Subject: Underwater drone to carry instrument packages to the seabed

Hello,

We are an offshore service company and we build most of our own field equipment. We now lower seabed instruments on a wire, which ties up a ship for each one. We want an untethered underwater payload delivery drone that carries two packages out, surveys the spot with side-scan, multibeam and sub-bottom sonar, and sets them down one at a time.

The packages exist. Each is 540 mm across and 650 mm high, and weighs 150 kg in air and 51 kg in seawater. It hangs by a head 80 mm across on a 50 mm neck, with the head's shoulder 606 mm above the foot. We load from below, on deck.

The drone works down to 1,000 m, for 20 hours at 3 knots, with short runs at 6 knots. It must hover and steer while standing still, and stay level and almost weightless before and after each drop. If the power dies or any one watertight space floods, it must come up by itself and be found.

Ready to dive with its payload it may weigh 5,500 kg. It travels in a 40-foot container, sits in our cradles for a round body 1,000 mm across, and is lifted by a spreader beam with two upright slings. Our deck charger gives 120 V DC. Everything that must stay dry is to be sealed to IP68 or better at full depth. Between trips two people with hand tools and a deck hoist must be able to lift out the electronics.

We need six a year. This is a premium product: losing one costs us far more than building it well. Our workshop's trade is plate work, welding and machining. It cannot lay up fibre laminates, and it has no press for large panels.

Regards,
Field Equipment Manager

## Design

**What depth, hoist and packages ask**

At 1,000 m the pressure is 1,025 × 9.81 × 1,000 = 10.1 MPa. On the hoist the hull comes up full: its outline holds about 6.2 m³, so the hook feels 6.2 × 1.025 = 6.4 t until it drains. Each package that leaves makes the drone 51 kg lighter in water.

**1. A flooded hull with small dry housings**

A single pressure hull 1,000 mm across would need a wall of 10.1 × 500 / 120 = 42 mm at 120 MPa, and the bay's opening would cut through it. So the hull floods. About 3,130 litres of syntactic foam (610 kg/m³) carry the weight, and the electronics sit in small dry housings.

Five equal 6061 tubes, 406.4 × 25.4 mm and 500 mm long, serve as three housings and two ballast tanks. The hoop stress at the bore is 2 × 10.1 × 203.2² / (203.2² − 177.8²) = 86 MPa. The lids are 59 mm thick and see 1.24 × 10.1 × (180/59)² = 117 MPa before the connector holes, which can roughly double it locally.

**2. A bay amidships and four rails round it**

Slung underneath in line, the packages would add 0.54 × 0.65 = 0.35 m² to a frontal area of 0.79 m². The packages therefore stand in line in a bay 2,030 mm long and 556 mm wide, with a channel in the roof for their heads.

Four 38.1 × 69.85 mm rails pass beside the bay and are welded into 19.05 mm frames. The lifting eyes stand 4,680 mm apart. The bow's overhang gives 7.05 kN/m × 2.27² / 2 = 18 kN m. Over 390 mm between rail centres and two rails of 2,661 mm², that is 9 MPa. Where ballast tanks stand beside the bay, no foam web joins the rails, so about 17 kN of shear also bends them between frames: 17,000 / 4 × 319 / 30,980 = 44 MPa.

**3. Doors that hold a bay full of water**

Two leaves swing 90 degrees. Hoisted shut, each must hold an estimated 700 N m until its vents have drained the bay.

- **Actuator:** the 120 mm crank has its shortest lever, 82 mm, when shut: 700 / 0.082 = 8.5 kN. The self-locking actuator bears 12 kN at rest. Its 3 kN of thrust could give 246 N m there; the servo drive limits it to 200.
- **Shaft:** 34.925 mm titanium. At the 12 mm crank-pin hole the shear stress is 700,000 / 5,925 = 118 MPa, against about 160 at yield for grade 2. The pin is loaded harder, at 700,000 / 34.9 / 113 = 177 MPa, and needs a proof test. Annealed 316 stainless yields near 120 in shear, so on a pin of it a leaf could fall open over the deck with its water. Shafts and crank pins are therefore of grade 5 titanium, which yields near 480 and adds no weight, but costs more. Two stainless shafts would add 14 kg, nearly all the spare buoyancy.

**4. One slide for two packages**

Two latches would need two actuators. One stainless slide has two forks staggered by 25 mm: the first step frees the forward package and the second the after one. With both packages hanging in air, friction under the heads and in the slide's cradles is about (0.3 + 0.2) × 2,943 = 1,470 N, and the actuator gives 2,000 N. The screw locks itself, so the latch stays shut without power.

**5. Trading payload for water**

Holding the drone down after a drop would take 51 × 9.81 = 500 N of steady thrust. Instead it takes in seawater. Two tanks of 43 litres and two side tanks of 13 accept 101 litres against their own air, at about 9 bar. The pumps are rated for 110 bar; the sea gives 101.

**6. Thrust at a standstill**

One large stern propeller cannot steer a hovering hull. Four pods stand in a cross at the stern and lean 20 degrees. With one of a pair ahead and the other astern, the axial forces cancel and a side force remains. Two tunnels in the bow do the same there. All six thrusters are alike but for the hand of their propellers, with blade sections that pull equally both ways.

At 6 knots the drag is about 0.5 × 1,025 × 3.09² × 26 m² × 0.006 = 760 N. At 45% efficiency, the pods' lean included, that takes 5.2 kW, or 9.9 N m from each stern motor at 1,250 rpm. The motors are rated at 11. They are oil-filled and pressure-balanced, so their walls carry no depth load.

**7. Fins for cruising**

Four all-moving fins of 0.12 m² stand between the pods. A stalled fin at 6 knots carries 4,880 Pa × 0.12 × 0.8 = 470 N, acting 131 mm behind its stock: 61 N m. The 100:1 strain wave gear is rated at 67 and peaks at 157. The motor gives 1.25 × 100 = 125 N m before losses, and the output shaft, which carries the stock, runs in two 6008 bearings.

**8. Energy low, electronics above**

Twenty-four pressure-tolerant 120 V modules of 1.5 kWh give 36 kWh, or 1.8 kW for 20 hours. Propulsion at 3 knots takes about 5.2 / 8 = 0.65 kW at the shafts, or some 0.8 kW with motor losses. The modules stand on four low decks, which keeps the weight under the buoyancy. Most power cables run in a starboard duct and most signals in a port one, each 64 mm across. Stern cables and the fins' oil hose pass through the tail tube.

**9. Coming home dead**

A steel drop weight of 49 kg frees 43 kg in water. With about 15 kg of reserve this lifts the drone with one dry housing flooded, which takes in about 40 kg. A permanent 2,000 N magnet holds the weight. A coil on its own cell cancels the magnet when the hold line dies, but only deeper than 3 m. The beacons and the locator have their own cells.

**10. Skins without lay-up**

Where the hull is a cylinder, the skin is 4.76 mm 5052 sheet, cut flat and rolled. Bow and tail curve both ways, so they are thermoformed ABS. The sonar windows are ABS too, because aluminium would reflect the sound.

**Making, at six a year**

- Frames, decks, door ribs and eyes: laser-cut plate. Holes that must line up are drilled after welding or in jigs.
- Rails, tunnels and spar: sawn stock.
- Housings, lids and thruster bodies: turned.
- Propellers, pylons and struts: investment-cast A356. Thirty-six propellers a year share two patterns.
- Foam: routed or sawn from slab, with flat steps at bow and tail.
- Antenna hump: printed nylon in three sections.
- Fins: routed from bought laminate.
- Bought: motors, gears, bearings, actuators, pumps, batteries, sensors and connectors.

**Assembly and service**

1. Fill and bleed thrusters and fin actuators; close the housings.
2. Weld both hull sections, then drill and coat them. Fit latch and doors.
3. Bolt on the energy section, bow frame and stern frame.
4. From aft forward, fit side foam, housings and crown foam, then the side tanks and the bay's foam; lay the cables.
5. Lift in the loaded decks and screw on the rolled skins. Then fit the bow and tail foam with their shells, the fins and the stern pods.
6. Trim in a tank; load the packages from below.

To lift out a housing, take off the top covers and the crown foam over the housing and over the space ahead of it. The foam is screwed to the rails. Unplug the cables, draw aside those that pass above the housing and the oil hose, undo four M12 screws from the space ahead and use the hoist. Anodes are renewed every 25 dives.

**Check against the brief**

- **Two packages:** met. They pass the hinges with 6 mm a side, so each drone is to come with two acetal sheets 3 mm thick, which are not in the model yet. Clamped to the rails of the open doors, they line the hinges while a package rises, and are then drawn out downward.
- **One at a time:** to be tested. The forks bear on one side of a head, and the collar in its cradle keeps the package upright.
- **1,000 m and IP68:** to be tested. Ported lids and the side tanks' welds have the least margin.
- **20 hours at 3 knots:** to be tested; about 1 kW remains for sonar and control.
- **6 knots:** to be tested; the torque margin is a tenth.
- **Hover and steering:** to be tested.
- **Survey sonars:** all three are fitted; their images are to be tested.
- **Level and almost weightless:** to be tested in the trim tank. The small reserve leaves little room for added equipment.
- **Surfacing by itself:** met on the figures for one flooded housing, with 43 + 15 = 58 kg against 40. Missed for the forward ballast tank: its two linked side tanks can flood with it, and 69 litres weigh 71 kg. Each side tank must get a shut-off valve that opens only for pumping, closes without power and then holds the sea's pressure from either side, with a relief valve beside it; one leak then lets in at most 43 × 1.025 = 44 kg, against 58. Still to be worked out are the valves' make, place, hoses and cables, and their weight in water, which comes off the 15 kg of reserve and must stay well under 58 − 44 = 14 kg.
- **Being found:** the beacons have cells for seven days and the locator for thirty. How the drone floats with an end housing or ballast tank flooded, and whether its locator then clears the water, must be worked out before release.
- **5,500 kg:** met by estimate, 4,630 kg dry with payload. With the packages gone, the bay drained and the rest still full, the hoist sees (6.2 − 0.8) × 1.025 = 5.5 t.
- **Hoisting:** to be tested. Cranes must allow 6.4 t and a pause for draining.
- **Container and cradle:** met, at 8.90 × 1.09 × 1.23 m overall and a 1,000 mm hull; a 40-foot container is 12.0 m long inside, with a door of 2.34 × 2.28 m.
- **120 V charging:** open. At 60 A the socket takes 7.2 kW, or 5 hours for 36 kWh, but lithium-ion modules of 120 V nominal are full near 120 / 3.6 × 4.2 = 140 V. The buyer must say how high the deck charger goes; if it stops at 120 V, a step-up charger is needed.
- **Electronics lifted out by two people:** not shown yet. The ducts' cables and oil hose cross above a housing 151 to 195 mm from its middle line, and its radius is 203 mm. They must be given enough slack, or plugs within reach, to be drawn aside. The top cover is long and needs the hoist.
- **Workshop limits:** met; nothing is laid up or pressed, but the thermoformed shells, castings and printed hump must be bought in.
- **Cost:** not costed.

I have not yet drawn the side tanks' valves into the model that follows. They hold up its release, for they bring a flooded drone home.

design.py (build123d, millimetres) builds the pieces and their assembly, and ends with product, the parts list, where each made piece names the folder of its shop programs. Part 1 of 5:

FILE: design.py
"""Payload delivery vehicle. y runs aft from the nose, x to port, z up; angles round the hull count from the keel."""
import functools
import math
from collections import defaultdict

from build123d import *


# Hull
LENGTH, HULL_R, HOVER = 8900, 500, 2460
SKIN = 4.76
INNER = HULL_R - SKIN
SEAM = 3
BOW_JOINT, BAY_FRONT, BAY_BACK, MID_JOINT, BATTERY_FRONT, BATTERY_BACK, TAIL_JOINT = 1600, 2290, 4320, 4630, 5320, 6970, 7660
BAY_MID, BATTERY_MID = (BAY_FRONT + BAY_BACK) / 2, (BATTERY_FRONT + BATTERY_BACK) / 2
LONG_SEAM = 102
BAY_COVERS = [BAY_FRONT + k * round((BAY_BACK - BAY_FRONT) / 3, 2) for k in range(3)]  # ring seams over the bay, evenly spaced
BOW, TAIL = (1580, 3150), (1220, 1930)  # ogives: length and radius
OGIVE_BAND, OFFSETS = 20, 26  # the parallel band at their joint; stations in their table of offsets
CAP = 130  # the nose cap carries the lenses
BELLY_SCREWS, COVER_SCREWS, SIDE_SCREWS, SHELL_SCREWS = (25, 72), (112, 155), (66, 76), (25, 72, 112, 155)
FOAM_SCREWS = {BOW: {206: BELLY_SCREWS, 634: BELLY_SCREWS, **dict.fromkeys((834, 1054, 1192, 1462), (40,))}, TAIL: {916: BELLY_SCREWS}}  # from the tip, and from keel and top alike
POTTED, POTTED_GAP = (12, 35), 0.2  # their inserts stand out of the foam, up to the shell

# Openings and fittings of the skin
VENT_L, VENT_W, VENT_ANGLES = 120, 18, (27, 31, 35)
BOW_VENTS, FORE_VENTS, PUMP_VENTS, TAIL_VENTS, DOOR_VENTS, DOOR_VENT_ANGLES = 1445, 2028, 4455, 7772, (-705, 0, 705), (21.5, 26.5, 31.5)
TAIL_SLOT = (7760, 119, 60, 90)  # station, angle, length, width
POCKETS, POCKET_L, POCKET_H = (1720, 4725, 7550), 76, 130
ANODE_ANGLE, ANODE_PITCH, ANODE_D = 45, 66, 40
WINDOW_L, WINDOW_LOW, WINDOW_LAND, LAND_W = 1232, 47.5, (55, 95), 60
WINDOW_FRONT, WINDOW_BACK = BATTERY_MID - WINDOW_L / 2, BATTERY_MID + WINDOW_L / 2
FENDER_AT, FENDER_L, FENDER_ANGLE, FENDER_W, FENDER_T = 1428, 170, 29, 16, 8
SIDE_TUNNEL, UPRIGHT_TUNNEL, TUNNEL_R = 1100, 1365, 127
BOW_HATCHES = {"Bow hatch": ((775, 316), (1090, 369)), "Tunnel hatch": ((1160, 377), (1520, 399))}  # station and half width of their ends
HATCHES, HATCH_L, HATCH_ANGLES, HATCH_SCREWS = [5095 + 700 * k for k in range(4)], 335, (109, 135), (116, 130)
FLOAT_AT, FLOAT_R, FLOAT_FLOOR = 600, 108, 255
SOUNDERS, SOUNDER_D, BOW_BEACON = ((425, 0), (1020, 0), (425, 90), (425, -90)), 48, 1010
CAMERA_AT, LAMP_AT, NOSE_SOUNDER_AT, LENS_D = (0, 35), (90, -20), (0, -62), 80
CAMERA_FLOOR, LAMP_FLOOR, NOSE_SOUNDER_FLOOR, NOSE_STEM = 60, 105, 45, 24
HUMP_R, HUMP_FULL, HUMP_END_R, HUMP_WALL = 158, 5700, 16, 5  # a teardrop about the hull's top line
HUMP_CUTS = (5325, 5700, 6075, 6450)  # in three sections for the printer
ANTENNA, LOCATOR, LOCATOR_AT = (130, 110), (60, 110), 5440  # diameter and height
SWITCHES, SWITCH_D, KEY_WELL = {"Key switch": (5800, 149), "Main switch": (5890, 143), "Charge socket": (5980, 132)}, 70, (56, 25)  # station and height; they reach through the hump
HUMP_SCREWS, HUMP_BEACON, ANTENNA_AT, HUMP_WAY = ((5450, 125), (5650, 130), (5750, 130), (6025, 100), (6125, 82), (6300, 40)), 5483, 5600, 6120
HUMP_WAY_D, PLUG_BOSS = 80, 3  # the leads under the hump unplug at their units, and their plugs pass this hole when the cover is lifted
HUMP_UNITS = {"Locator": (LOCATOR_AT, *LOCATOR), "Antenna": (ANTENNA_AT, *ANTENNA), **{name: (y, SWITCH_D, height) for name, (y, height) in SWITCHES.items()}}  # station, diameter, height
FOOT_THREAD = 14  # each is drawn down on the cover by four M5 from inside
HUMP_PLUGS = {  # each with its angle from aft toward port, and its height
    "Antenna": (("Small connector", -50, 70),),
    "Key switch": (("Small connector", -50, 35),),
    "Main switch": (("Small connector", 50, 70),),
    "Charge socket": (("Small connector", 50, 30), ("Power connector", 0, 28), ("Power connector", 0, 73)),
}
MULTIBEAM = (4690, 5150, 5286, 160, 412)  # front, step, back, width of the stem, width of the bar
WEIGHT_AT, WEIGHT_L, WEIGHT_W = 5485, 190, 226
WEIGHT_CUP, MAGNET_D, MAGNET_H = (120, 20), 110, 50  # the weight frees 43 kg, which lifts any one dry vessel flooded, 40 kg
PROFILER = (6045, 690, 226)  # station, length, width
KEEL_PORTS = {"Bottom camera": (6510, 126), "Strobe": (6715, 126), "Doppler log": (7195, 166), "Acoustic modem": (7417, 136)}  # station, diameter

# Frame, of painted or hard-anodised aluminium
PLATE, THIN_PLATE = 19.05, 12.7
FLAT = 484  # the frames' flats let a belly panel rise past their widest line
RAIL_W, RAIL_H, UPPER_RAIL, LOWER_RAIL = 38.1, 69.85, (428, 90), (345, -300)  # inner lower corner of each
WELD_GAP = 0.6  # in the notches that take a rail
JOINT_CIRCLE, JOINT_SCREWS, MANHOLE = 900, 16, 180
RING_R, HUB_R, SPOKE_W, SPOKE_ANGLE, SPOKE_CORNER = 400, 150, 80, 45, 25  # the windows of the ring frames
DUCT, DUCT_D, BUS, LINER_T = (173, 278), 64, (60, -120), 2
DECK, DECK_HALF, DECK_SHORT = LOWER_RAIL[1], 378, 14
DECK_UNDER = DECK - THIN_PLATE
ROOMS = {"fore": (BOW_JOINT + PLATE, BAY_FRONT - PLATE), "sonar": (MID_JOINT + PLATE, BATTERY_FRONT - PLATE), "battery": (BATTERY_FRONT + PLATE, BATTERY_BACK - PLATE), "aft": (BATTERY_BACK + PLATE, TAIL_JOINT - PLATE)}
DECK_SCREWS = {"fore": (-150, 150), "sonar": (-150, 150), "battery": (-690, -230, 230, 690), "aft": (-150, 150)}
ARCHES = (BAY_FRONT + PLATE, *[y + step for y in BAY_COVERS[1:] for step in (0, PLATE)], BAY_BACK)  # after faces
RINGS = (BOW_JOINT + PLATE, MID_JOINT + PLATE, BATTERY_FRONT, BATTERY_FRONT + PLATE, BATTERY_BACK, BATTERY_BACK + PLATE, TAIL_JOINT)
RIM_LAND = 2.5  # at the wide edge of a tapered frame
BOW_FRAME, MIDDLE_FRAME, STERN_FRAME = 969, BATTERY_MID + PLATE / 2, 8404
BAR, BAR_SCREWS, STEM_X = 50.8, 11, 12.7
TUNNEL_SHIM = (25, BAR, SKIN)  # a tunnel slides in with this play on each side; its shims are then filed to fit
BAR_IN = TUNNEL_R + TUNNEL_SHIM[2]
BAR_AT, BAR_OUT = BAR_IN + BAR / 2, BAR_IN + BAR
STEM = ((CAP, 95), (480, FLOAT_FLOOR), (720, FLOAT_FLOOR), (BOW_FRAME - PLATE, 370))
STEM_SCREWS, CAP_SCREWS, TOW_SCREWS = (80, 280), (9, 61), ((175, 65), (270, 65), (270, 125))
TOW_EYE = ((145, 40), (295, 40), (295, 222), (145, 255))
SPAR_D, SPAR_WALL, SPAR_SCREWS = 152.4, 12.7, 8
SPAR_WAY = 110  # for the cables, through the plate at each end of the spar and inside its screws' countersinks
LIFT_TOP, LIFT_W = 588, 130
POCKET_SCREWS, SCAN_SCREWS, SCAN = 52, (-450, 450), (1150, 100, 45)
TRIM_PLATE, TRIM_PLATES, TRIM_SCREWS, TRIM_SCREW = (250, 520, 6.35), 3, (80, 170), 30

# Buoyancy foam
# Syntactic foam, glass microspheres in epoxy: 610 kg/m3, good for 3,000 m. The shop's list has the one word "foam" for it
# With empty tanks the bare vehicle displaces 4,340 litres and floats by some 120 kg, its weight 30 mm under its buoyancy.
# It floats level by some 15 kg with 102 kg more in the water about the bay: payload at first, and the tanks' 101 litres as the payload leaves
FOAM_R, FOAM_GAP, FOAM_REACH = INNER - 0.8, 2, 112
FLANK_T, CROWN_T, SCAN_FOAM_T, BATTERY_CROWN_T, BAY_FOAM_T, CORE_T = 217.2, 210, 199, 172, 212.7, 146
KEYSTONE_T, CROWN_SCREW = 216, 135  # a crown is screwed to both upper rails at this height
CROWNS = {  # by the front of their room: piece, thickness, number, and the keystones behind them
    RINGS[0]: ("Crown foam", CROWN_T, 3, 0),
    RINGS[1]: ("Crown foam", CROWN_T, 2, 1),
    RINGS[3]: ("Battery crown foam", BATTERY_CROWN_T, 2, 2),
    MIDDLE_FRAME: ("Battery crown foam", BATTERY_CROWN_T, 2, 2),
    RINGS[5]: ("Crown foam", CROWN_T, 1, 2),
}
HATCH_WAY, HATCH_WAY_ANGLE = 90, sum(HATCH_ANGLES) / 2  # the upper side of the way to the plugs, from the middle of a service hatch
WELL_FOAM_T, WELL_FOAM_AT = 116, 108  # behind a lid
PUMP_FOAM_T, PUMP_FOAM_AT, WAKE_STEP = 109, (310, 355), 13
NOSE_FOAM, SIDE_TUNNEL_FOAM, UPRIGHT_TUNNEL_FOAM, TAIL_FOAM = (136, 336, 536, 736, 936), (978, 1106, 1234), (1238, 1402, 1566), (7693, 7884, 8075, 8266)
SECTOR_T, SECTOR_GAP, CONE_FOAM = 110, 62, (8478, 8690)
TIP_FOAM = (CONE_FOAM[1], 8844)
TIE_GRIP, KEY_WAY, MODULE_WAY = 80, 30, 20  # foam under a tie screw; ways for a key to the screws behind the foam
BILGE = ((350, DECK_UNDER), (350, -345), (285, -401), (215, -443))
BILGES = {"fore": ("Fore bilge foam", 640, 128, 1), "sonar": ("Sonar bilge foam", 466, 108, 1.5), "battery": ("Battery bilge foam", 1610, 140, 5.5), "aft": ("Aft bilge foam", 640, 110, 2)}  # length, inner face, the module at its middle
CHANNEL_FOAM, CHANNEL_FOAM_AT, SLOT_FOAM, SLOT_FOAM_AT, KEEL_FOAM_T, WAKE_FOAM = (66, 440, 102), (2535, 3300, 4075), (134, 118, 155), 123, 216, (74, 45)

# Pressure vessels, batteries and electronics
WELL, WELL_R = 105, 205
VESSEL_D, VESSEL_WALL, VESSEL_SEAT, SHORT_TUBE = 406.4, 25.4, 358, 500
LID_D, LID_T, LID_SPIGOT, LID_CIRCLE, LID_SCREWS, VESSEL_MOUNT = 404, 25, 34, 381, 12, 120
VESSEL_L = SHORT_TUBE + 2 * LID_T
PLUG_L, SMALL_PLUG_L, FITTING_L, SENSOR_L = 42, 45, 26, 30
CONNECTORS = {"Small connector": (12, 20, SMALL_PLUG_L), "Connector": (16, 30, PLUG_L), "Power connector": (25, 40, 52)}  # thread, diameter, length
PORTS = [(x, y) for y in (-15, 45, 105) for x in (-105, -35, 35, 105)] + [(-150, 15), (150, 15), (-35, 150), (35, 150), (-70, 75), (0, 75), (70, 75)]
VENT_PORT, PROBE_AT, PROBE = (0, -135), (0, -165), (24, 10, 8)
# Two tanks of 43 litres, and two side tanks of 13 that fill with the forward one, take 101 litres against their air, at 9 bar.
# The relief valves open at 10 bar, and the lids' screws yield at 19
SIDE_TANK_D, SIDE_TANK_WALL, SIDE_TANK_L, SIDE_TANK_AT = 209.55, 12.7, 505, (385, -25)  # beside the forward package
TANK_END_T, TANK_END_SPIGOT, SIDE_TANK_CIRCLE, SIDE_TANK_PORT = 31, 2, 140, (0, -78)
HOSE_WAY, HOSE_WAY_D = (335, 36), 25  # where their hoses rise into the roof foam: from the middle, and from its front face
TANK_PORTS = {"Hose fitting": (0, -160), "Tank sensor": (110, -115), "Relief valve": (-110, -115)}
CHASSIS_T, CHASSIS_W, CHASSIS_L, CHASSIS_Y, CHASSIS_SCREWS = 3.04, 270, 420, -60, (-70, 0, 70)
SLOTS, UNIT_SCREWS = [(x, z) for z in (-130, -210, -290, -370) for x in (-72, 72)], 45
MODULE, MODULE_PITCH, MODULE_SCREWS = (381, 130, 159), 131, 165
SAFETY_BOARD, BOARD_T, STANDOFF = (110, 64), 1.6, 15
SAFETY_PLUGS = {"Weight magnet": (37.5, -14), "Key switch": (26, 16), "Contactor": (37.5, 14), "Power leak": (-29, -24), "Drive leak": (-18, -24), "Heartbeat": (-40, -14), "Backup battery": (-40, 14), "Control leak": (-29, -14)}
HOUSINGS = {  # after face of the lid; the units on the chassis, each with the connectors that it is wired to
    "power": (ROOMS["battery"][0] + VESSEL_L, (("Fuse panel", (8, 0, 3, 4, 5)), ("Converter", ()), ("Distribution unit", (1, 2, 9, 10, 18, 14, 15, 17)), ("Contactor", (6, 11, 13)), ("Converter", (7,)), ("Precharge unit", (12,)), ("Sonar processor", (0, 3, 4, 5, 16)))),
    "control": (MIDDLE_FRAME + VESSEL_L, (("Vehicle computer", (0, 1, 4, 5, 6, 7, 11, 12, 14)), ("Inertial unit", (10,)), ("Safety board", (2, 3, 9, 9, 12)), ("Backup battery", ()), ("Fuse panel", (8, 0, 1, 4, 5, 6, 10, 11)))),
    "drive": (ROOMS["aft"][0] + VESSEL_L, (*[("Thruster drive", (k,)) for k in (4, 5, 8, 14, 6, 9)], ("Servo drive", (0, 1, 2, 3, 7, 10, 12)), ("Fuse block", (11, 13)))),
}
LIDS = {"power": ("Power lid", len(PORTS)), "control": ("Port lid", 16), "drive": ("Drive lid", 16)}  # with the number of their ports
# Leads: 9 is one core of 25 mm2, on a power connector of its own; 7 two or three of 4 mm2; 4 signals, and supplies of 5 A at most
POWER_PORTS = {"power": (1, 2, 11, 13, 14, 15), "control": (), "drive": (11, 13)}
FEED_PORTS, PILOT_PORT = {"power": (6, 7, 8, 9, 10, 18), "control": (8,), "drive": (*range(11), 14)}, 12
JUMPERS = {  # between units, by the size of the lead
    "power": {9: ((2, 3), (2, 3)), 7: ((2, 1), (1, 0), (3, 4), (2, 5), (5, 3)), 4: ((0, 6), (5, 3))},
    "control": {4: ((0, 1), (0, 2), (2, 3), (4, 0), (4, 1), (4, 3))},
    "drive": {7: [(7, k) for k in range(6)], 4: ((6, 4), (4, 2), (2, 0), (0, 1), (1, 3), (3, 5))},
}
BULKHEAD_UNITS = {"Ballast pump": ((0, -260), (0, -120)), "Junction box": ((0, 80),), "Compensator": ((0, 375),)}
UNIT_SIZES = {"Ballast pump": (280, 115, 110), "Junction box": (220, 120, 70), "Compensator": (220, 90, 90)}
BOW_BOX, NOSE_WAY, LAMP_WAY = (0, 190), 180, 220

# Doors. When the vehicle is hoisted, the shut doors carry the bay's water until it has drained: each holds 700 N m
DOOR_EDGE, HINGE_ANGLE, HINGE_R, DOOR_OPEN, DOOR_SWING = 43.5, 40.5, 469, 68, 90
HINGE = (-HINGE_R * math.sin(math.radians(HINGE_ANGLE)), -HINGE_R * math.cos(math.radians(HINGE_ANGLE)))
DOOR_L, RIBS, RIB_R, RIB_EYE, RIB_FLAT = BAY_BACK - BAY_FRONT - 10, (-985, -915, -410, 410, 915, 985), 465, 25, 23
DOOR_RAILS, DOOR_SCREWS, RIB_SCREW, SIDE_EDGE = (6, 33), (12, 27), 10, 44.6
HINGE_D, HINGE_BORE, BUSH_D, BUSH_FLANGE, SPACER_L, END_PLAY = 34.925, 35, 42, 3, 16.8, 0.35
CRANK, CRANK_END, CRANK_SHUT, CRANK_AT, ANCHOR = 120, 20, 58, BAY_BACK + PLATE + BUSH_FLANGE + 0.5, (-330, 200)
RAM_D, RAM_L, RAM_STROKE, ROD_D, ROD_L, RAM_EYE = 63, 411, 175, 25, 300, 24  # the ram draws its door against the stops, with stroke in hand for the play of the ribs' screws
RAM_PIVOT, ROD_PIVOT, PIVOT_SCREW, PIVOT_FLANGE = 36, 28, 16, 4  # its eyes turn on sleeves that are screwed down tight
STOP_D, STOP_L, STOP_ANGLE = 30, 15, 6

# Payload and its latch
BAY_HALF, BAY_ROOF, CHANNEL_HALF, HEAD_HALF, HEAD_ROOF = 278, 128, 132, 45, 285
STATIONS, PACKAGE_FLOOR, LATCH_STEP = (2900, 3710), -375, 25
DROP = HOVER + PACKAGE_FLOOR
ANCHOR_D, ANCHOR_H, BAND_D, BAND_TOP, DOME_R, DOME_TOP = 540, 288, 500, 372, 213, 543
ANCHOR_WELL = (340, 168)  # the instrument's dry housing stands in 50 litres of concrete; a package weighs 150 kg, 51 in water
COLLAR_D, COLLAR_TOP, NECK_D, SHOULDER, HEAD_D, PACKAGE_H, CAGE_R = 100, 592, 50, 606, 80, 650, 258
SLIDE_T, SLIDE_W, SLIDE_PIN, FORK_TIP = 9.53, 130, 3845, 36
SLIDE_TOP = PACKAGE_FLOOR + SHOULDER
COLLAR_PLAY = SHOULDER - SLIDE_T - COLLAR_TOP  # a package is lifted until its collar meets the slide
BEAM_UNDER, BEAM_HALF, BEAM_END, BEAM_SCREWS = SLIDE_TOP + 0.5, 105, 3790, 85
CRADLE, CRADLE_SCREWS, LATCH_CASE_L, LATCH_SCREWS = (190, 130, 28), (80, 45), 360, 20

# Thrusters, along their own axis from the nose
POD_R, POD_FLAT, POD_NOSE, POD_OUT, POD_LEAN = 57, 54, 8345, 507, 20
SPIGOT_R, SPIGOT_PLAY, SPIGOT_SCREWS = 50, 0.04, (90, 210, 330)
MOUTH_R = 50.8  # a bore is wider than its O-ring as far as the screw holes reach
DOME_FLOOR, DIAPHRAGM, BODY_FRONT, BODY_BACK, SPIGOT_L, HOUSING_BACK, CONE_END = 30, 105, 130, 270, 26, 420, 480
PISTON_AT, PISTON_SKIRT, PISTON_FOLD = 35, 18, 10  # as filled, it can take 59 ml more of the pod's 400 ml of oil, or give 165 ml
SPRING = (3.5, 50, 4, 90, DIAPHRAGM - PISTON_AT - DOME_FLOOR)  # wire, outside, coils, free and fitted length: 0.33 bar as filled, 0.41 with the piston on its stop, 0.11 at the other end
CONE_START, CONE_END_R = HOUSING_BACK + 6, 35
BLEED, BLEED_L, BLEED_WAY, BLEED_BACK = 6, 8, 3, 9  # the plug that lets the air out
POD_ANODE_ANGLE, POD_ANODE_SEAT = 225, 53  # on the side toward the hull
POD_SCREWS, POD_PORT, OIL_WAY = (160, 240), 200, 34
STATOR_AT, STATOR_L, STATOR_BORE, ROTOR_BORE = 320, 68, 63.6, 30
POD_BEARINGS, POD_BEARING, POD_SEAL = (282, 424, 438), (20, 47, 14), (20, 35, 7)
HUB_D, HUB_FRONT, HUB_BACK, HUB_END, PROP_PITCH, PROP_BORE, BLADES = 62, 482, 532, 575, 230, 18, 4
BLADE = ((24, 44, 11), (45, 70, 8), (68, 102, 6), (88, 110, 4.6), (103, 86, 3.6), (112, 40, 2.8))  # radius, chord, thickness
BLADE_EDGE, KEY_AT, KEY_L, KEY_W, KEY_PLAY, KEYWAY = 1.6, 506, 45, 6, 0.04, 11.8
POD_SHIM, THRUST_RING, DIAPHRAGM_GAP = 0.5, 1, 1.6  # the shim is picked for 0.1 of end play; the diaphragm's 2 mm rim is squeezed by a fifth
POD_WAY, PYLON_WAY_L = 24, 195  # for a pod's plug and cable
PYLON_CHORD, PYLON_T, PYLON_FOOT, PYLON_SCREWS, STRUT_SCREWS = 150, 38, (225, 315), (240, 270, 300), (26, 52)

# Fins, and their actuators along the stock from the gear's seat inward
FIN_AT, FIN_TIP, FIN_ROOT, FIN_SWING, FIN_GAP = 8330, 643, 270, 25, 6
FIN_LEAD, FIN_TRAIL, LEAD_SWEEP, TRAIL_SWEEP, FIN_THICK = 8437, 8734, 62, 25, 0.07
FIN_SEAT, FIN_PINS, FIN_PIN, FIN_PIN_L, STOCK_D, STOCK_END, STOCK_HEX, STOCK_SEAT = 398, (425, 465), 8, 36, 25, 485, 21, -115
GEAR_AT, GEAR_FRONT, GEAR_BACK, GEAR_SPIGOT, MOTOR_BACK, COVER_T = 270, -70, 38, 22, 122, 8
GEAR_FLAT = STERN_FRAME - PLATE - FIN_AT
GEAR_SCREWS = [(x, z) for x in (-12, 12) for z in (-52, -26)]
SPLINE_D, SPLINE_W, SPLINE_CIRCLE, SPLINE_SCREWS, CUP_END, CUP_BOSS, CUP_CIRCLE, CUP_SCREWS, WAVE_HUB = 85, 10, 75, 12, -21.8, 5.3, 30, 8, 15.2  # strain wave set 25-100: twelve M4 and eight M6
OUTPUT_BEARINGS, OUTPUT_BEARING, OUTPUT_SEAL, OUTPUT_END, SOCKET, SOCKET_FLOOR = (-58, -43), (40, 68, 15), (40, 62, 7), -80, -60, -46
INPUT_BEARINGS, INPUT_BEARING = (27, 36), (15, 32, 9)
SERVO_AT, SERVO_L, SERVO_D, SERVO_BORE, SERVO_HUB = 56, 18, 70, 51, 40
ENCODER_AT, ENCODER_D, ENCODER_SCREWS = 86, 92, 41
ENCODER_MAGNET, ENCODER_GAP = (6, 3), 2.5  # under the board; the sensor hangs into this gap, with its die 1.7 from the magnet, in some 55 mT
ENCODER_MAGNET_AT = ENCODER_AT - ENCODER_GAP - ENCODER_MAGNET[1]
ENCODER_ROD_D, ROD_BORE, ROD_BOSS_D, ROD_BOSS_TOP, ROD_SOCKET = 3.97, 4, 12, -5, 16  # 5/32 inch bright bar in a reamed socket
ROD_BUSH, HOLDER_D, HOLDER_GRIP, HOLDER_CUP = (4.03, 8, 6), 9, 5.5, 2.5

# ISO metric screws: pitch, clearance hole, head, key, counterbore
METRIC = {3: (0.5, 3.4, 5.5, 2.5, 6.5), 4: (0.7, 4.5, 7, 3, 8), 5: (0.8, 5.5, 8.5, 4, 10), 6: (1, 6.6, 10, 5, 11), 8: (1.25, 9, 13, 6, 15), 10: (1.5, 11, 16, 8, 18), 12: (1.75, 13.5, 18, 10, 20), 16: (2, 17.5, 24, 14, 26)}
PITCH = {size: row[0] for size, row in METRIC.items()} | {25: 1.5}  # and the fine thread of the power connectors
BUTTON_HEADS = {10: (17.5, 5.5, 6)}  # ISO 7380: head, its height, key
SUNK_HEAD = 2.24
SEAT_FIT, SLIDE_FIT = 0.005, 0.015  # on the radius of bearing seats: k5 on shafts, M7 in housings; G7 where an outer ring slides in
UP, DOWN = (Align.CENTER, Align.CENTER, Align.MIN), (Align.CENTER, Align.CENTER, Align.MAX)
CUT = Mode.SUBTRACT


# Places. The z axis of a hole's or screw's place points out of the work.

def sin(angle):
    return math.sin(math.radians(angle))


def cos(angle):
    return math.cos(math.radians(angle))


def aim(at, out, across=None):
    return Location(Plane(at, x_dir=across, z_dir=out))


def way(angle):
    """Outward from the hull's axis."""
    return Vector(-sin(angle), 0, -cos(angle))


def on_hull(y, angle, r=HULL_R):
    return aim(way(angle) * r + Vector(0, y, 0), way(angle), (0, 1, 0))


def facing_fore(y, z=0):
    return aim((0, y, z), (0, -1, 0), (1, 0, 0))


def facing_aft(y, z=0):
    return aim((0, y, z), (0, 1, 0), (-1, 0, 0))


def pairs(values):
    return [side * v for v in values for side in (1, -1)]


def mirrored(*points):
    return [(side * x, y) for x, y in points for side in (1, -1)]


def circle_of(d, count, start=0):
    return [(d / 2 * cos(start + 360 * k / count), d / 2 * sin(start + 360 * k / count)) for k in range(count)]


def on_top(points, z):
    return [Pos(x, y, z) for x, y in points]


def from_below(points, z=0):
    return [aim((x, y, z), (0, 0, -1)) for x, y in points]


def round_rim(angles, r, z):
    return [aim((r * cos(a), r * sin(a), z), (cos(a), sin(a), 0)) for a in angles]


def sunk_by(places, depth):
    return [place * Pos(0, 0, -depth) for place in places]


# Features that many pieces share

def turn(points, axis=Axis.Z, mode=Mode.ADD):
    """Revolves an outline of (radius, length) points."""
    with BuildSketch(Plane.XZ if axis == Axis.Z else Plane.XY) as outline:
        Polygon(*points, align=None)
    return revolve(outline.sketch, axis, mode=mode)


def rod(d, start, end, mode=Mode.ADD, at=(0, 0)):
    with Locations((*at, min(start, end))):
        Cylinder(d / 2, abs(end - start), align=UP, mode=mode)


def bore(places, outline):
    tool = Solid.revolve(Face(Wire.make_polygon([(r, 0, z) for r, z in outline])), 360, Axis.Z)
    if places:
        with Locations(*places):
            add(tool, mode=CUT)


def drill(places, d, depth, blind=False):
    """A blind hole ends in the drill's point."""
    end = depth if blind else depth + 1.5
    bore(places, [(0, 1.5), (d / 2, 1.5), (d / 2, -end), (0, -end - 0.3 * d * blind)])


def clear(places, size, depth, sunk=False, seat=0):
    """A screw's clearance hole: plain, countersunk, or counterbored to the depth of seat."""
    d, head = METRIC[size][1], SUNK_HEAD * size
    mouth = [(head / 2 + 1, 1), (d / 2, (d - head) / 2)] if sunk else [(METRIC[size][4] / 2, 1), (METRIC[size][4] / 2, -seat), (d / 2, -seat)] if seat else [(d / 2, 1)]
    bore(places, [(0, 1), *mouth, (d / 2, -depth - 1), (0, -depth - 1)])


def tap(places, size, depth, through=0):
    """A thread of that depth; its core hole runs on for three pitches, or as far as through."""
    pitch = PITCH[size]
    core, end = round(size - pitch + 0.01, 1), through + 1 if through else depth + 3 * pitch
    run_out = [(size / 2, -end)] if through == depth else [(size / 2, -depth), (core / 2, -depth), (core / 2, -end)]
    bore(places, [(0, 1.5), (size / 2, 1.5), *run_out, (0, -end - 0.3 * core * (not through))])


def thread(size, start, end, male=False):
    return {"male": male, "d": size, "pitch": PITCH[size], "from": list(start), "to": list(end)}


def wedge(start, end, r=2 * HULL_R):
    """The corners of a sector of the hull's section."""
    return [(0, 0), *[(-r * sin(a), -r * cos(a)) for a in (start + (end - start) * k / 4 for k in range(5))]][::1 if start > end else -1]


# Rolled skin panels, in the hull's axes from their front edge

def roll(front, back, start, end, outer=HULL_R, wall=SKIN):
    with BuildSketch(Plane.XZ.offset(-front)) as section:
        Circle(outer)
        Circle(outer - wall, mode=CUT)
        Polygon(*wedge(start, end), align=None, mode=Mode.INTERSECT)
    return extrude(section.sketch, front - back)


def opening(front, back, start, end, corner):
    """A window with sides square to the skin."""
    with BuildPart() as window:
        with BuildSketch(Plane.XZ.offset(-front)):
            Polygon(*[(-r * sin(a), -r * cos(a)) for r, a in ((400, end), (600, end), (600, start), (400, start))], align=None)
        extrude(amount=front - back)
        fillet([e for e in window.edges() if abs(e.length - 200) < 1e-3 and abs((e @ 0).Y - (e @ 1).Y) < 1e-3], corner)
    return window.part


def span(width):
    """Half the angle of an opening that clears this width."""
    return math.degrees(math.asin((width / 2 + 2) / INNER))


def cut_vents(stations, angles):
    with BuildSketch(*[on_hull(y, a) for y in stations for a in angles]) as slots:
        Rectangle(VENT_L, VENT_W)
    extrude(slots.sketch, 3 * SKIN, both=True, mode=CUT)


def anode_places(y):
    return [on_hull(y + step, a) for step in pairs([ANODE_PITCH / 2]) for a in pairs([ANODE_ANGLE])]


def cut_pockets(y):
    for a in pairs([90]):
        add(opening(y - POCKET_L / 2, y + POCKET_L / 2, a - span(POCKET_H - 4), a + span(POCKET_H - 4), 10), mode=CUT)
    tap(anode_places(y), 4, SKIN, SKIN)


def cut_hatches(front, back):
    for y in (y - front for y in HATCHES if front < y < back):
        for start, end in (HATCH_ANGLES, [-a for a in HATCH_ANGLES[::-1]]):
            add(opening(y - HATCH_L / 2, y + HATCH_L / 2, start, end, 40), mode=CUT)


def cut_keel_ports(names, front):
    for y, d in (KEEL_PORTS[name] for name in names):
        with Locations(on_hull(y - front, 0, HULL_R - SKIN / 2)):
            Cone((d / 2 + 2) * 0.98, (d / 2 + 2) * 1.02, 40, mode=CUT)


COVER = (LONG_SEAM + 0.35, 360 - LONG_SEAM - 0.35)
PANELS = {  # front, back, angles, after faces of the frames that it is screwed to, angles of its screws
    "Fore belly": (BOW_JOINT, BAY_FRONT, (-LONG_SEAM, LONG_SEAM), (RINGS[0], BAY_FRONT), pairs(BELLY_SCREWS)),
    "Bay side": (BAY_FRONT, BAY_BACK, (SIDE_EDGE, LONG_SEAM), (*ARCHES[:2], *ARCHES[4:]), SIDE_SCREWS),
    "Pump belly": (BAY_BACK, MID_JOINT, (-LONG_SEAM, LONG_SEAM), (BAY_BACK + PLATE, MID_JOINT), pairs(BELLY_SCREWS)),
    "Sonar belly": (MID_JOINT, BATTERY_FRONT, (-LONG_SEAM, LONG_SEAM), RINGS[1:3], pairs(BELLY_SCREWS)),
    "Battery belly": (BATTERY_FRONT, BATTERY_BACK, (-LONG_SEAM, LONG_SEAM), RINGS[3:5], pairs(BELLY_SCREWS)),
    "Aft belly": (BATTERY_BACK, TAIL_JOINT, (-LONG_SEAM, LONG_SEAM), RINGS[5:7], pairs(BELLY_SCREWS)),
    "Fore cover": (BOW_JOINT, BAY_FRONT, COVER, (RINGS[0], BAY_FRONT), pairs(COVER_SCREWS)),
    "Bay cover": (*BAY_COVERS[:2], COVER, ARCHES[:2], pairs(COVER_SCREWS)),
    "Middle cover": (BAY_COVERS[2], MID_JOINT, COVER, (*ARCHES[4:], MID_JOINT), pairs(COVER_SCREWS)),
    "Sonar cover": (MID_JOINT, BATTERY_FRONT, COVER, RINGS[1:3], pairs(COVER_SCREWS)),
    "Aft cover": (BATTERY_FRONT, TAIL_JOINT, COVER, (RINGS[3], RINGS[5], RINGS[6]), pairs(COVER_SCREWS)),
}
LIFT_EYES = (BAY_FRONT - PLATE, BATTERY_BACK - PLATE)  # for the upright slings of a spreader beam


def panel_screws(name):
    front, _, _, frames, angles = PANELS[name]
    return [on_hull(y - PLATE / 2 - front, a) for y in frames for a in angles]


def panel(name, side=0):
    front, back, angles = PANELS[name][:3]
    roll(SEAM / 2, back - front - SEAM / 2, *[0 if side * a > 0 else a for a in angles])
    clear([place for place in panel_screws(name) if side * place.position.X >= 0], 5, SKIN, sunk=True)


def cut_eye_slot(y):
    add(opening(y - PLATE - 3, y + 3, 180 - span(LIFT_W + 4), 180 + span(LIFT_W + 4), 4), mode=CUT)


def make_fore_belly():
    with BuildPart() as skin:
        panel("Fore belly")
        cut_vents([FORE_VENTS - BOW_JOINT], pairs(VENT_ANGLES))
        cut_pockets(POCKETS[0] - BOW_JOINT)
    return skin.part


def make_bay_side():
    with BuildPart() as skin:
        panel("Bay side")
    return skin.part


def make_pump_belly():
    with BuildPart() as skin:
        panel("Pump belly")
        cut_vents([PUMP_VENTS - BAY_BACK], pairs(VENT_ANGLES))
    return skin.part


def make_sonar_belly():
    front, step, back, stem, bar = MULTIBEAM
    with BuildPart() as skin:
        panel("Sonar belly")
        cut_pockets(POCKETS[1] - MID_JOINT)
        add(opening(front - MID_JOINT - 2, step - MID_JOINT + 40, -span(stem), span(stem), 10), mode=CUT)
        add(opening(step - MID_JOINT - 2, back - MID_JOINT + 2, -span(bar), span(bar), 10), mode=CUT)
    return skin.part


def battery_belly(side):
    """Wider than the sheet, so two halves are welded along the keel."""
    with BuildPart() as skin:
        panel("Battery belly", side)
        for (y, length, width), corner in (((WEIGHT_AT, WEIGHT_L, WEIGHT_W), 3), (PROFILER, 15)):
            add(opening(y - BATTERY_FRONT - length / 2 - 3, y - BATTERY_FRONT + length / 2 + 3, -span(width), span(width), corner), mode=CUT)
        cut_keel_ports(("Bottom camera", "Strobe"), BATTERY_FRONT)
        for start, end in ((WINDOW_LOW, LONG_SEAM + 10), (-LONG_SEAM - 10, -WINDOW_LOW)):
            add(opening(WINDOW_FRONT - BATTERY_FRONT, WINDOW_BACK - BATTERY_FRONT, start, end, 40), mode=CUT)
    return skin.part


def make_port_battery_belly():
    return battery_belly(1)


def make_starboard_battery_belly():
    return battery_belly(-1)


AFT_PORTS = [(y - BATTERY_BACK, d + 4) for y, d in KEEL_PORTS.values() if y > BATTERY_BACK]


def make_aft_belly():
    with BuildPart() as skin:
        panel("Aft belly")
        cut_pockets(POCKETS[2] - BATTERY_BACK)
        for y, d in AFT_PORTS:
            with Locations(on_hull(y, 0)):
                Cylinder(d / 2, 40, mode=CUT)
    return skin.part


def make_fore_cover():
    with BuildPart() as skin:
        panel("Fore cover")
        cut_eye_slot(LIFT_EYES[0] - BOW_JOINT)
    return skin.part


def make_bay_cover():
    with BuildPart() as skin:
        panel("Bay cover")
    return skin.part


def make_sonar_cover():
    with BuildPart() as skin:
        panel("Sonar cover")
        cut_hatches(MID_JOINT, BATTERY_FRONT)
    return skin.part


def make_middle_cover():
    with BuildPart() as skin:
        panel("Middle cover")
    return skin.part


def hump_screws(front=0, back=LENGTH):
    """Where they meet the cover, in the hull's axes."""
    return [Pos(x, y, math.sqrt(HULL_R**2 - x * x)) for x, y in mirrored(*[(x, y) for y, x in HUMP_SCREWS if front < y < back])]


def foot_screws(front=0, names=HUMP_UNITS):
    """From inside the cover into the units that stand on it, on a square of half their diameter."""
    spots = [(y + step - front, lean) for y, d, _ in map(HUMP_UNITS.get, names) for step in pairs([d / 4]) for lean in pairs([math.degrees(d / 4 / HULL_R)])]
    return [on_hull(y, 180 + lean, INNER) * Rot(180, 0, 0) for y, lean in spots]


def make_aft_cover():
    with BuildPart() as skin:
        panel("Aft cover")
        cut_eye_slot(LIFT_EYES[1] - BATTERY_FRONT)
        cut_hatches(BATTERY_FRONT, TAIL_JOINT)
        tap([Pos(0, -BATTERY_FRONT, 0) * place for place in hump_screws()], 4, SKIN + 1, SKIN + 1)
        clear(foot_screws(BATTERY_FRONT), 5, SKIN, sunk=True)
        with Locations(on_hull(HUMP_WAY - BATTERY_FRONT, 180)):
            Cylinder(HUMP_WAY_D / 2, 30, mode=CUT)
    return skin.part


def window_screws():
    return [on_hull(0, a) for a in SIDE_SCREWS]


def make_scan_window():
    """Screwed fast at its middle only; its ends move 1 mm in the cold and 1.6 mm in the sun, within their seams."""
    half = WINDOW_L / 2 - SEAM
    with BuildPart() as window:
        roll(-half - 10, half + 10, WINDOW_LOW - 2, LONG_SEAM)
        add(opening(-half, half, WINDOW_LOW + 0.35, LONG_SEAM + 10, 40 - SEAM), mode=Mode.INTERSECT)
        clear(window_screws(), 5, SKIN, sunk=True)
    return window.part


def service_screws():
    """From the middle of a service hatch."""
    return [on_hull(y, a) for y in pairs([(HATCH_L - LAND_W / 2) / 2]) for a in HATCH_SCREWS]


def make_service_hatch():
    half, (start, end) = HATCH_L / 2 - SEAM, HATCH_ANGLES
    with BuildPart() as hatch:
        roll(-half - 10, half + 10, start - 2, end + 2)
        add(opening(-half, half, start + 0.35, end - 0.35, 40 - SEAM), mode=Mode.INTERSECT)
        clear(service_screws(), 4, SKIN, sunk=True)
    return hatch.part


def land(angles):
    roll(-LAND_W / 2, LAND_W / 2, angles[0] - 2, angles[1] + 2, outer=INNER)


def make_window_land():
    """A tongue, cemented to the window's end; it slides between the skin and the foam."""
    with BuildPart() as strip:
        land(WINDOW_LAND)
    return strip.part


def make_hatch_land():
    with BuildPart() as strip:
        land(HATCH_SCREWS)
        tap([on_hull(y, a, INNER) for y in pairs([LAND_W / 4]) for a in HATCH_SCREWS], 4, SKIN, SKIN)
    return strip.part


# Bow and tail, along y from their tip

def tip_ball(form):
    """The radius of the ball that blunts the ogive, and the lean where the two meet."""
    length, radius = form
    tip = (radius**2 - length**2 - (radius - HULL_R) ** 2) / (2 * (radius - length))
    return tip, math.degrees(math.asin((length - tip) / (radius - tip)))


def meridian(form, inset=0, band=OGIVE_BAND):
    """The table of offsets (radius, length) from the ball to the joint; straight between stations."""
    length, radius = form
    leans = [tip_ball(form)[1] * (1 - k / OFFSETS) for k in range(OFFSETS + 1)]
    return [(HULL_R - radius + (radius - inset) * cos(t), length - (radius - inset) * sin(t)) for t in leans] + [(HULL_R - inset, length + band)]


def offset_at(form, y, inset=0):
    """The radius there, and the lean of the surface."""
    rows = meridian(form, inset)
    (r0, y0), (r1, y1) = next((pair for pair in zip(rows, rows[1:]) if y <= pair[1][1]), rows[-2:])
    return r0 + (r1 - r0) * (y - y0) / (y1 - y0), math.degrees(math.atan2(r1 - r0, y1 - y0))


def on_ogive(form, y, angle, inset=0):
    r, lean = offset_at(form, y)
    return aim(way(angle) * r + Vector(0, y, 0), way(angle) * cos(lean) - Vector(0, sin(lean), 0)) * Pos(0, 0, -inset)


@functools.cache
def ogive(form, inset=0, band=OGIVE_BAND):
    rows, (tip, lean) = meridian(form, inset, band), tip_ball(form)
    with BuildPart() as body:
        with BuildSketch():
            with BuildLine():
                ball = CenterArc((0, tip), tip - inset, -90, 90 - lean)
                Polyline(*rows, (0, rows[-1][1]), ball @ 0)
            make_face()
        revolve(axis=Axis.Y)
    return body.part


def half_shell(form, side):
    add(ogive(form, 0, OGIVE_BAND - SEAM / 2))
    add(ogive(form, SKIN), mode=CUT)
    with Locations((0, CAP + 0.5 if form == BOW else -1, side * (SEAM / 2 + HULL_R))):
        Box(3 * HULL_R, BOW_JOINT, 2 * HULL_R, align=(Align.CENTER, Align.MIN, Align.CENTER), mode=Mode.INTERSECT)


def shell_screws(form, frame, angles, inset=0):
    """Into the tapered frame at that length."""
    return [on_ogive(form, frame - 4, a, inset) for a in pairs(angles)]


def flange_screws(form, angles):
    return [on_hull(form[0] + OGIVE_BAND - PLATE / 2, a) for a in pairs(angles)]


def foam_screws(form, side, front=0, back=LENGTH, inset=0):
    """Into the foam's inserts, over the axis or under it."""
    return [on_ogive(form, y, a, inset) for y, angles in FOAM_SCREWS[form].items() if front < y < back for a in pairs([180 - low if side > 0 else low for low in angles])]


def hatch_screws(name):
    (front, _), (back, _) = BOW_HATCHES[name]
    return foam_screws(BOW, 1, front, back)


BOW_RIB, TAIL_RIB = BOW_FRAME - PLATE / 2, LENGTH - STERN_FRAME + PLATE / 2
SHELL_SCREW_PLACES = {
    "Bow top": lambda: flange_screws(BOW, COVER_SCREWS) + shell_screws(BOW, BOW_RIB, COVER_SCREWS[:1]) + foam_screws(BOW, 1, back=BOW_HATCHES["Bow hatch"][0][0]),
    "Bow hatch": lambda: shell_screws(BOW, BOW_RIB, COVER_SCREWS[1:]) + hatch_screws("Bow hatch"),
    "Tunnel hatch": lambda: hatch_screws("Tunnel hatch"),
    "Bow bottom": lambda: flange_screws(BOW, BELLY_SCREWS) + shell_screws(BOW, BOW_RIB, BELLY_SCREWS) + foam_screws(BOW, -1),
    "Tail top": lambda: flange_screws(TAIL, COVER_SCREWS) + shell_screws(TAIL, TAIL_RIB, COVER_SCREWS) + foam_screws(TAIL, 1),
    "Tail bottom": lambda: flange_screws(TAIL, BELLY_SCREWS) + shell_screws(TAIL, TAIL_RIB, BELLY_SCREWS) + foam_screws(TAIL, -1),
}


def hatch_outline(name, grow):
    front, back = BOW_HATCHES[name]
    with BuildSketch() as plan:
        Polygon(*[(side * (half + grow), y + end * grow) for side, end, (y, half) in ((1, -1, front), (1, 1, back), (-1, 1, back), (-1, -1, front))], align=None)
        fillet(plan.vertices(), 50 + grow)
    return plan.sketch


def tunnel_mouth():
    with BuildSketch() as plan:
        with Locations((0, UPRIGHT_TUNNEL)):
            Circle(TUNNEL_R - SKIN)
    return plan.sketch


@functools.cache
def shell_windows(name):
    """What is routed through a shell: its openings in plan (x, y) and from the side (y, z)."""
    with BuildSketch() as plan:
        if name == "Bow bottom":
            add(tunnel_mouth())
        if name.startswith("Tail"):
            with Locations((0, LENGTH - pylon_station())):
                RectangleRounded(PYLON_T + 6, PYLON_CHORD + 6, 12)
        if name == "Bow top":
            for hatch in BOW_HATCHES:
                add(hatch_outline(hatch, SEAM))
            with Locations((0, FLOAT_AT)):
                Circle(FLOAT_R + 2)
            with Locations((0, (TOW_EYE[0][0] + TOW_EYE[1][0]) / 2)):
                RectangleRounded(THIN_PLATE + 3, TOW_EYE[1][0] - TOW_EYE[0][0] + 8, 5)
        if name.endswith("bottom"):
            for a in pairs(VENT_ANGLES):
                with Locations((INNER * sin(a), BOW_VENTS if name == "Bow bottom" else LENGTH - TAIL_VENTS)):
                    RectangleRounded(VENT_W * cos(a), VENT_L, 6)
    with BuildSketch() as side:
        if name.startswith("Bow"):
            with Locations((SIDE_TUNNEL, 0)):
                Circle(TUNNEL_R - SKIN)
        else:
            with Locations((LENGTH - pylon_station(), 0)):
                RectangleRounded(PYLON_CHORD + 6, PYLON_T + 6, 12)
        if name == "Tail top":
            y, a, length, width = TAIL_SLOT
            with Locations((LENGTH - y, -INNER * cos(a))):
                RectangleRounded(length, width * sin(a), 10)
    return plan.sketch, side.sketch


def cut_windows(name, side):
    plan, flank = shell_windows(name)
    extrude(plan, side * 600, dir=(0, 0, 1), mode=CUT)
    extrude(Plane.YZ * flank, 600, both=True, mode=CUT)
    clear(SHELL_SCREW_PLACES[name](), 5, SKIN, sunk=True)


def make_bow_top():
    with BuildPart() as shell:
        half_shell(BOW, 1)
        cut_windows("Bow top", 1)
        drill([on_ogive(BOW, y, a) for y, a in SOUNDERS if a], SOUNDER_D, SKIN + 2)
    return shell.part


def make_bow_bottom():
    with BuildPart() as shell:
        half_shell(BOW, -1)
        cut_windows("Bow bottom", -1)
        drill([on_ogive(BOW, y, a) for y, a in SOUNDERS], SOUNDER_D, SKIN + 2)
    return shell.part


def bow_hatch(name):
    half_shell(BOW, 1)
    extrude(hatch_outline(name, 0), 600, dir=(0, 0, 1), mode=Mode.INTERSECT)
    clear(SHELL_SCREW_PLACES[name](), 5, SKIN, sunk=True)


def make_bow_hatch():
    with BuildPart() as shell:
        bow_hatch("Bow hatch")
        drill([on_ogive(BOW, BOW_BEACON, 180)], SOUNDER_D, SKIN + 2)
    return shell.part


def make_tunnel_hatch():
    with BuildPart() as shell:
        bow_hatch("Tunnel hatch")
        extrude(tunnel_mouth(), 600, dir=(0, 0, 1), mode=CUT)
    return shell.part


def tail_shell(name, side):
    half_shell(TAIL, side)
    cut_windows(name, side)
    drill([on_hull(LENGTH - FIN_AT, a, offset_at(TAIL, LENGTH - FIN_AT)[0] + 6) for a in pairs([90 + side * 45])], STOCK_D + 3, 20)


def make_tail_top():
    with BuildPart() as shell:
        tail_shell("Tail top", 1)
    return shell.part


def make_tail_bottom():
    with BuildPart() as shell:
        tail_shell("Tail bottom", -1)
    return shell.part


def cap_blank():
    """Along z, with its tip up and its back on z = 0."""
    radius, (tip, lean) = BOW[1], tip_ball(BOW)
    with BuildSketch(Plane.XZ) as outline:
        with BuildLine():
            arc = CenterArc((0, CAP - tip), tip, lean, 90 - lean)
            flank = RadiusArc((offset_at(BOW, CAP)[0], 0), arc @ 0, -radius)
            Polyline(arc @ 1, (0, 0), flank @ 0)
        make_face()
    revolve(outline.sketch, Axis.Z)

NOSE_UNITS = [(CAMERA_AT, LENS_D, CAP - CAMERA_FLOOR), (NOSE_SOUNDER_AT, SOUNDER_D, CAP - NOSE_SOUNDER_FLOOR), *[(at, LENS_D, CAP - LAMP_FLOOR) for at in mirrored(LAMP_AT)]]


def nose_cap_screws():
    return on_top(mirrored(*[(STEM_X, z) for z in CAP_SCREWS]), CAP - CAMERA_FLOOR)


def make_nose_cap():
    with BuildPart() as cap:
        cap_blank()
        for at, d, floor in NOSE_UNITS:
            rod(d + 0.6, floor, CAP + 1, CUT, at)
            tap([Pos(*at, floor)], 12, min(NOSE_STEM + 3, floor), floor)
        clear(nose_cap_screws(), 8, CAP - CAMERA_FLOOR, seat=9)
    return cap.part


@functools.cache
def hump_body(wall=0):
    front, back, r = HUMP_CUTS[0], HUMP_CUTS[-1] - 3 * wall, HUMP_R - wall
    with BuildPart() as body:
        with BuildSketch(Plane.XY.offset(HULL_R).rotated((0, 90, 0))):
            with BuildLine():
                nose = CenterArc((0, front + HUMP_R), r, -90, 90)
                tail = TangentArc((r, HUMP_FULL + 8), (HUMP_END_R, back), tangent=(0, 1), mode=Mode.PRIVATE)
                Polyline(nose @ 1, *[tail @ (k / 14) for k in range(15)], (0, back), nose @ 0)  # straight between stations
            make_face()
        revolve(axis=Axis((0, 0, HULL_R), (0, 1, 0)))
    return body.part


HUMP_SEAT = 7  # under the screws' heads


def hump_section(k):
    """In the hull's axes."""
    front, back = HUMP_CUTS[k:k + 2]
    screws = hump_screws(front, back)
    with BuildPart() as room:
        add(hump_body(HUMP_WALL))
        with Locations(*screws):
            Cylinder(10, 400, mode=CUT)
    with BuildPart() as section:
        add(hump_body())
        add(room.part, mode=CUT)
        with Locations((0, (front + back) / 2, 0)):
            Box(400, back - front - 0.4, 1500, mode=Mode.INTERSECT)
            Cylinder(HULL_R, 500, rotation=(90, 0, 0), mode=CUT)
        with Locations(*sunk_by(screws, -HUMP_SEAT)):
            Cylinder(5, 200, align=UP, mode=CUT)
            Cylinder(2.4, 40, mode=CUT)
        if front < HUMP_BEACON < back:
            rod(SOUNDER_D, HULL_R, HULL_R + 200, CUT, (0, HUMP_BEACON))
        for y in (y for y, _ in SWITCHES.values() if front < y < back):
            rod(SWITCH_D + 2, HULL_R, HULL_R + 200, CUT, (0, y))
    return section.part


def make_hump_front():
    return hump_section(0)


def make_hump_middle():
    return hump_section(1)


def make_hump_back():
    return hump_section(2)


def make_fender():
    """Half the loop, which parts where the bow's shells do."""
    outer = offset_at(BOW, FENDER_AT)[0] + FENDER_T
    rim = math.degrees(FENDER_W / outer)
    with BuildPart() as loop:
        roll(-FENDER_L, FENDER_L, 0.05, FENDER_ANGLE + 2, outer, FENDER_T)
        add(opening(-FENDER_L / 2, FENDER_L / 2, -FENDER_ANGLE, FENDER_ANGLE, 30), mode=Mode.INTERSECT)
        add(opening(FENDER_W - FENDER_L / 2, FENDER_L / 2 - FENDER_W, rim - FENDER_ANGLE, FENDER_ANGLE - rim, 30 - FENDER_W), mode=CUT)
    return loop.part


TUNNELS = {"Side tunnel": aim((0, SIDE_TUNNEL, 0), (1, 0, 0), (0, -1, 0)), "Upright tunnel": aim((0, UPRIGHT_TUNNEL, 0), (0, 0, 1), (0, 1, 0))}
TUNNEL_PLAY = 0.7  # between a tunnel's ends and the shell


def strut_screws():
    return [aim((0, -TUNNEL_R, z), (0, -1, 0)) for z in pairs(STRUT_SCREWS)]


def tunnel_screws():
    return [aim((0, side * TUNNEL_R, z), (0, side, 0), (1, 0, 0)) for side in (1, -1) for z in pairs([BAR_AT])]


def tunnel_end(name):
    """Three points (x, z) of the arc to which it is coped."""
    stations = [(x, (TUNNELS[name] * Pos(x, 0, 0)).position.Y) for x in (-TUNNEL_R, 0, TUNNEL_R)]
    return [(x, round(math.sqrt(offset_at(BOW, y, SKIN + TUNNEL_PLAY)[0] ** 2 - TUNNEL_R**2 + x * x), 1)) for x, y in stations]


def tunnel(name):
    """A tube along z; the ends follow the bow's inside."""
    end = tunnel_end(name)
    with BuildPart() as tube:
        with BuildSketch(Plane.XZ):
            with BuildLine():
                arc = ThreePointArc(*end)
                Polyline(arc @ 1, (TUNNEL_R + 5, end[2][1]), (TUNNEL_R + 5, 0), (-TUNNEL_R - 5, 0), (-TUNNEL_R - 5, end[0][1]), arc @ 0)
            make_face()
            mirror(about=Plane.XZ)
        extrude(amount=TUNNEL_R + 5, both=True)
        rod(2 * TUNNEL_R, -HULL_R, HULL_R, Mode.INTERSECT)
        rod(2 * (TUNNEL_R - SKIN), -HULL_R, HULL_R, CUT)
        drill([aim((0, -TUNNEL_R, 0), (0, -1, 0))], 24, SKIN + 1)
        clear(strut_screws(), 5, SKIN, sunk=True)
        tap(tunnel_screws(), 6, SKIN, SKIN)
    return tube.part


def make_side_tunnel():
    return tunnel("Side tunnel")


def make_upright_tunnel():
    return tunnel("Upright tunnel")


def make_tunnel_shim():
    with BuildPart() as shim:
        with BuildSketch():
            RectangleRounded(*TUNNEL_SHIM[:2], 3)
            Circle(METRIC[6][1] / 2, mode=CUT)
        extrude(amount=TUNNEL_SHIM[2])
    return shim.part


# Frames, as seen from ahead, with the after face on z = 0

def rim(angles):
    return round_rim([270 - a for a in pairs(angles)], INNER, PLATE / 2)


def vessel_mounts():
    return [(x, WELL + y) for x in pairs([VESSEL_MOUNT]) for y in pairs([VESSEL_MOUNT])]


def joint_circle():
    return circle_of(JOINT_CIRCLE, JOINT_SCREWS)


def eye_screws():
    return [(x, y) for x, y in circle_of(JOINT_CIRCLE, 2 * JOINT_SCREWS) if y > 0.9 * JOINT_CIRCLE / 2]


def frame_outline(notched=True):
    with BuildSketch() as outline:
        Circle(INNER)
        if notched:
            Rectangle(2 * FLAT, 2 * HULL_R, mode=Mode.INTERSECT)
            with Locations(*mirrored(*[(x + 60, y + RAIL_H / 2) for x, y in (UPPER_RAIL, LOWER_RAIL)])):
                Rectangle(120, RAIL_H + WELD_GAP, mode=CUT)
        with Locations(*mirrored(DUCT)):
            Circle(DUCT_D / 2, mode=CUT)
    return outline.sketch


def ring_plate():
    """A ring, with a web for the vessel and the ducts, and two spokes."""
    with BuildSketch() as windows:
        Circle(RING_R)
        Circle(HUB_R, mode=CUT)
        with Locations((0, WELL)):
            Circle(WELL_R, mode=CUT)
            Rectangle(2 * HULL_R, HULL_R, align=(Align.CENTER, Align.MIN), mode=CUT)
        with Locations(*[Rot(0, 0, 270 - a) for a in pairs([SPOKE_ANGLE])]):
            Rectangle(HULL_R, SPOKE_W, align=(Align.MIN, Align.CENTER), mode=CUT)
        fillet([v for v in windows.vertices() if abs(v.X) > 1 and abs(v.Y) > 1], SPOKE_CORNER)
    with BuildSketch() as outline:
        add(frame_outline())
        add(windows.sketch, mode=CUT)
        Circle(MANHOLE / 2, mode=CUT)
    extrude(outline.sketch, PLATE)
    drill(on_top(mirrored(HINGE), PLATE), HINGE_BORE + 2.5, PLATE)
    tap(rim(SHELL_SCREWS), 5, 14)
    clear(on_top(vessel_mounts(), PLATE), 12, PLATE)


def unit_screws(name, x=0, y=0):
    """Through the ears of a pump, junction box or compensator."""
    return [(x + step, y) for step in pairs([UNIT_SIZES[name][0] / 2 + 14])]


def make_ring_frame():
    with BuildPart() as frame:
        ring_plate()
        tap(on_top(joint_circle() + eye_screws()[1::2], PLATE), 12, PLATE, PLATE)
        tap(on_top(unit_screws("Junction box", *BOW_BOX), PLATE), 8, PLATE, PLATE)
    return frame.part


def make_joint_frame():
    with BuildPart() as frame:
        ring_plate()
        clear(on_top(joint_circle(), PLATE), 12, PLATE)
    return frame.part


def make_middle_frame():
    with BuildPart() as frame:
        with BuildSketch():
            add(frame_outline())
            Circle(MANHOLE / 2, mode=CUT)
            with Locations((0, DECK - 200 + WELD_GAP)):
                Rectangle(2 * HULL_R, 400, mode=CUT)
            with Locations((0, DECK / 2 - 20)):
                Rectangle(2 * BUS[0] + 30, -DECK, mode=CUT)
            with Locations(*mirrored((UPPER_RAIL[0] + 60, UPPER_RAIL[1] - SCAN[1] / 2))):
                Rectangle(120, SCAN[1] + 6, mode=CUT)
        extrude(amount=PLATE)
        tap(rim(SIDE_SCREWS), 5, 14)
        clear(on_top(vessel_mounts(), PLATE), 12, PLATE)
    return frame.part


def latch_screws():
    return mirrored((LATCH_SCREWS, SLIDE_TOP - SLIDE_T / 2))


def door_stops():
    return mirrored(((INNER - STOP_D / 2) * sin(STOP_ANGLE), -(INNER - STOP_D / 2) * cos(STOP_ANGLE)))


def make_bulkhead():
    with BuildPart() as frame:
        with BuildSketch():
            add(frame_outline())
            with Locations((0, SLIDE_TOP - SLIDE_T / 2)):
                Circle(10, mode=CUT)
        extrude(amount=PLATE)
        tap(rim(SHELL_SCREWS), 5, 14)
        drill(on_top(mirrored(HINGE), PLATE), BUSH_D, PLATE)
        clear(on_top(vessel_mounts(), PLATE), 12, PLATE)
        clear(on_top(latch_screws(), PLATE), 8, PLATE)
        tap(on_top(eye_screws(), PLATE), 12, PLATE, PLATE)
        tap(on_top(mirrored(ANCHOR), PLATE), PIVOT_SCREW, PLATE, PLATE)
        tap(on_top([p for name, spots in BULKHEAD_UNITS.items() for at in spots for p in unit_screws(name, *at)] + door_stops(), PLATE), 8, PLATE, PLATE)
    return frame.part


def bay_room(grow=0):
    with BuildSketch() as room:
        for half, roof in ((BAY_HALF, BAY_ROOF), (CHANNEL_HALF, BEAM_UNDER + PLATE), (HEAD_HALF, HEAD_ROOF)):
            with Locations((0, roof + grow)):
                Rectangle(2 * (half + grow), 900, align=(Align.CENTER, Align.MAX))
        fillet([v for v in room.vertices() if v.Y > 0], 11)
    return room.sketch


def side_tank_screws(x=0, y=0):
    return [(x + u, y + v) for u, v in circle_of(SIDE_TANK_CIRCLE, 3, 90)]


def make_bay_arch():
    with BuildPart() as frame:
        with BuildSketch():
            add(frame_outline())
            add(bay_room(), mode=CUT)
            with Locations((0, DECK - 200 + WELD_GAP)):
                Rectangle(2 * HULL_R, 400, mode=CUT)
        extrude(amount=PLATE)
        tap(rim(SIDE_SCREWS + COVER_SCREWS), 5, 14)
        clear(on_top(mirrored(ANCHOR), PLATE), PIVOT_SCREW, PLATE)
        clear(from_below(mirrored(*side_tank_screws(*SIDE_TANK_AT))), 8, PLATE, sunk=True)
        tap([aim((x, BEAM_UNDER + PLATE, PLATE / 2), (0, -1, 0)) for x in pairs([BEAM_SCREWS])], 8, 19)
    return frame.part


def bar_ends():
    return mirrored((BAR_AT, BAR_AT), (BAR_AT, -BAR_AT))


def bar_screws(*ends):
    """Two on the diagonal of each end."""
    return [(x + step, z + step) for x, z in ends for step in pairs([BAR_SCREWS])]


def spar_ends():
    return circle_of(SPAR_D - SPAR_WALL, SPAR_SCREWS, 22.5)


def make_bow_flange():
    with BuildPart() as frame:
        with BuildSketch():
            add(frame_outline(notched=False))
            Circle(MANHOLE / 2, mode=CUT)
        extrude(amount=PLATE)
        tap(rim(SHELL_SCREWS), 5, 14)
        clear(on_top(joint_circle(), PLATE), 12, PLATE)
        clear(from_below(bar_screws(*bar_ends())), 12, PLATE, sunk=True)
    return frame.part
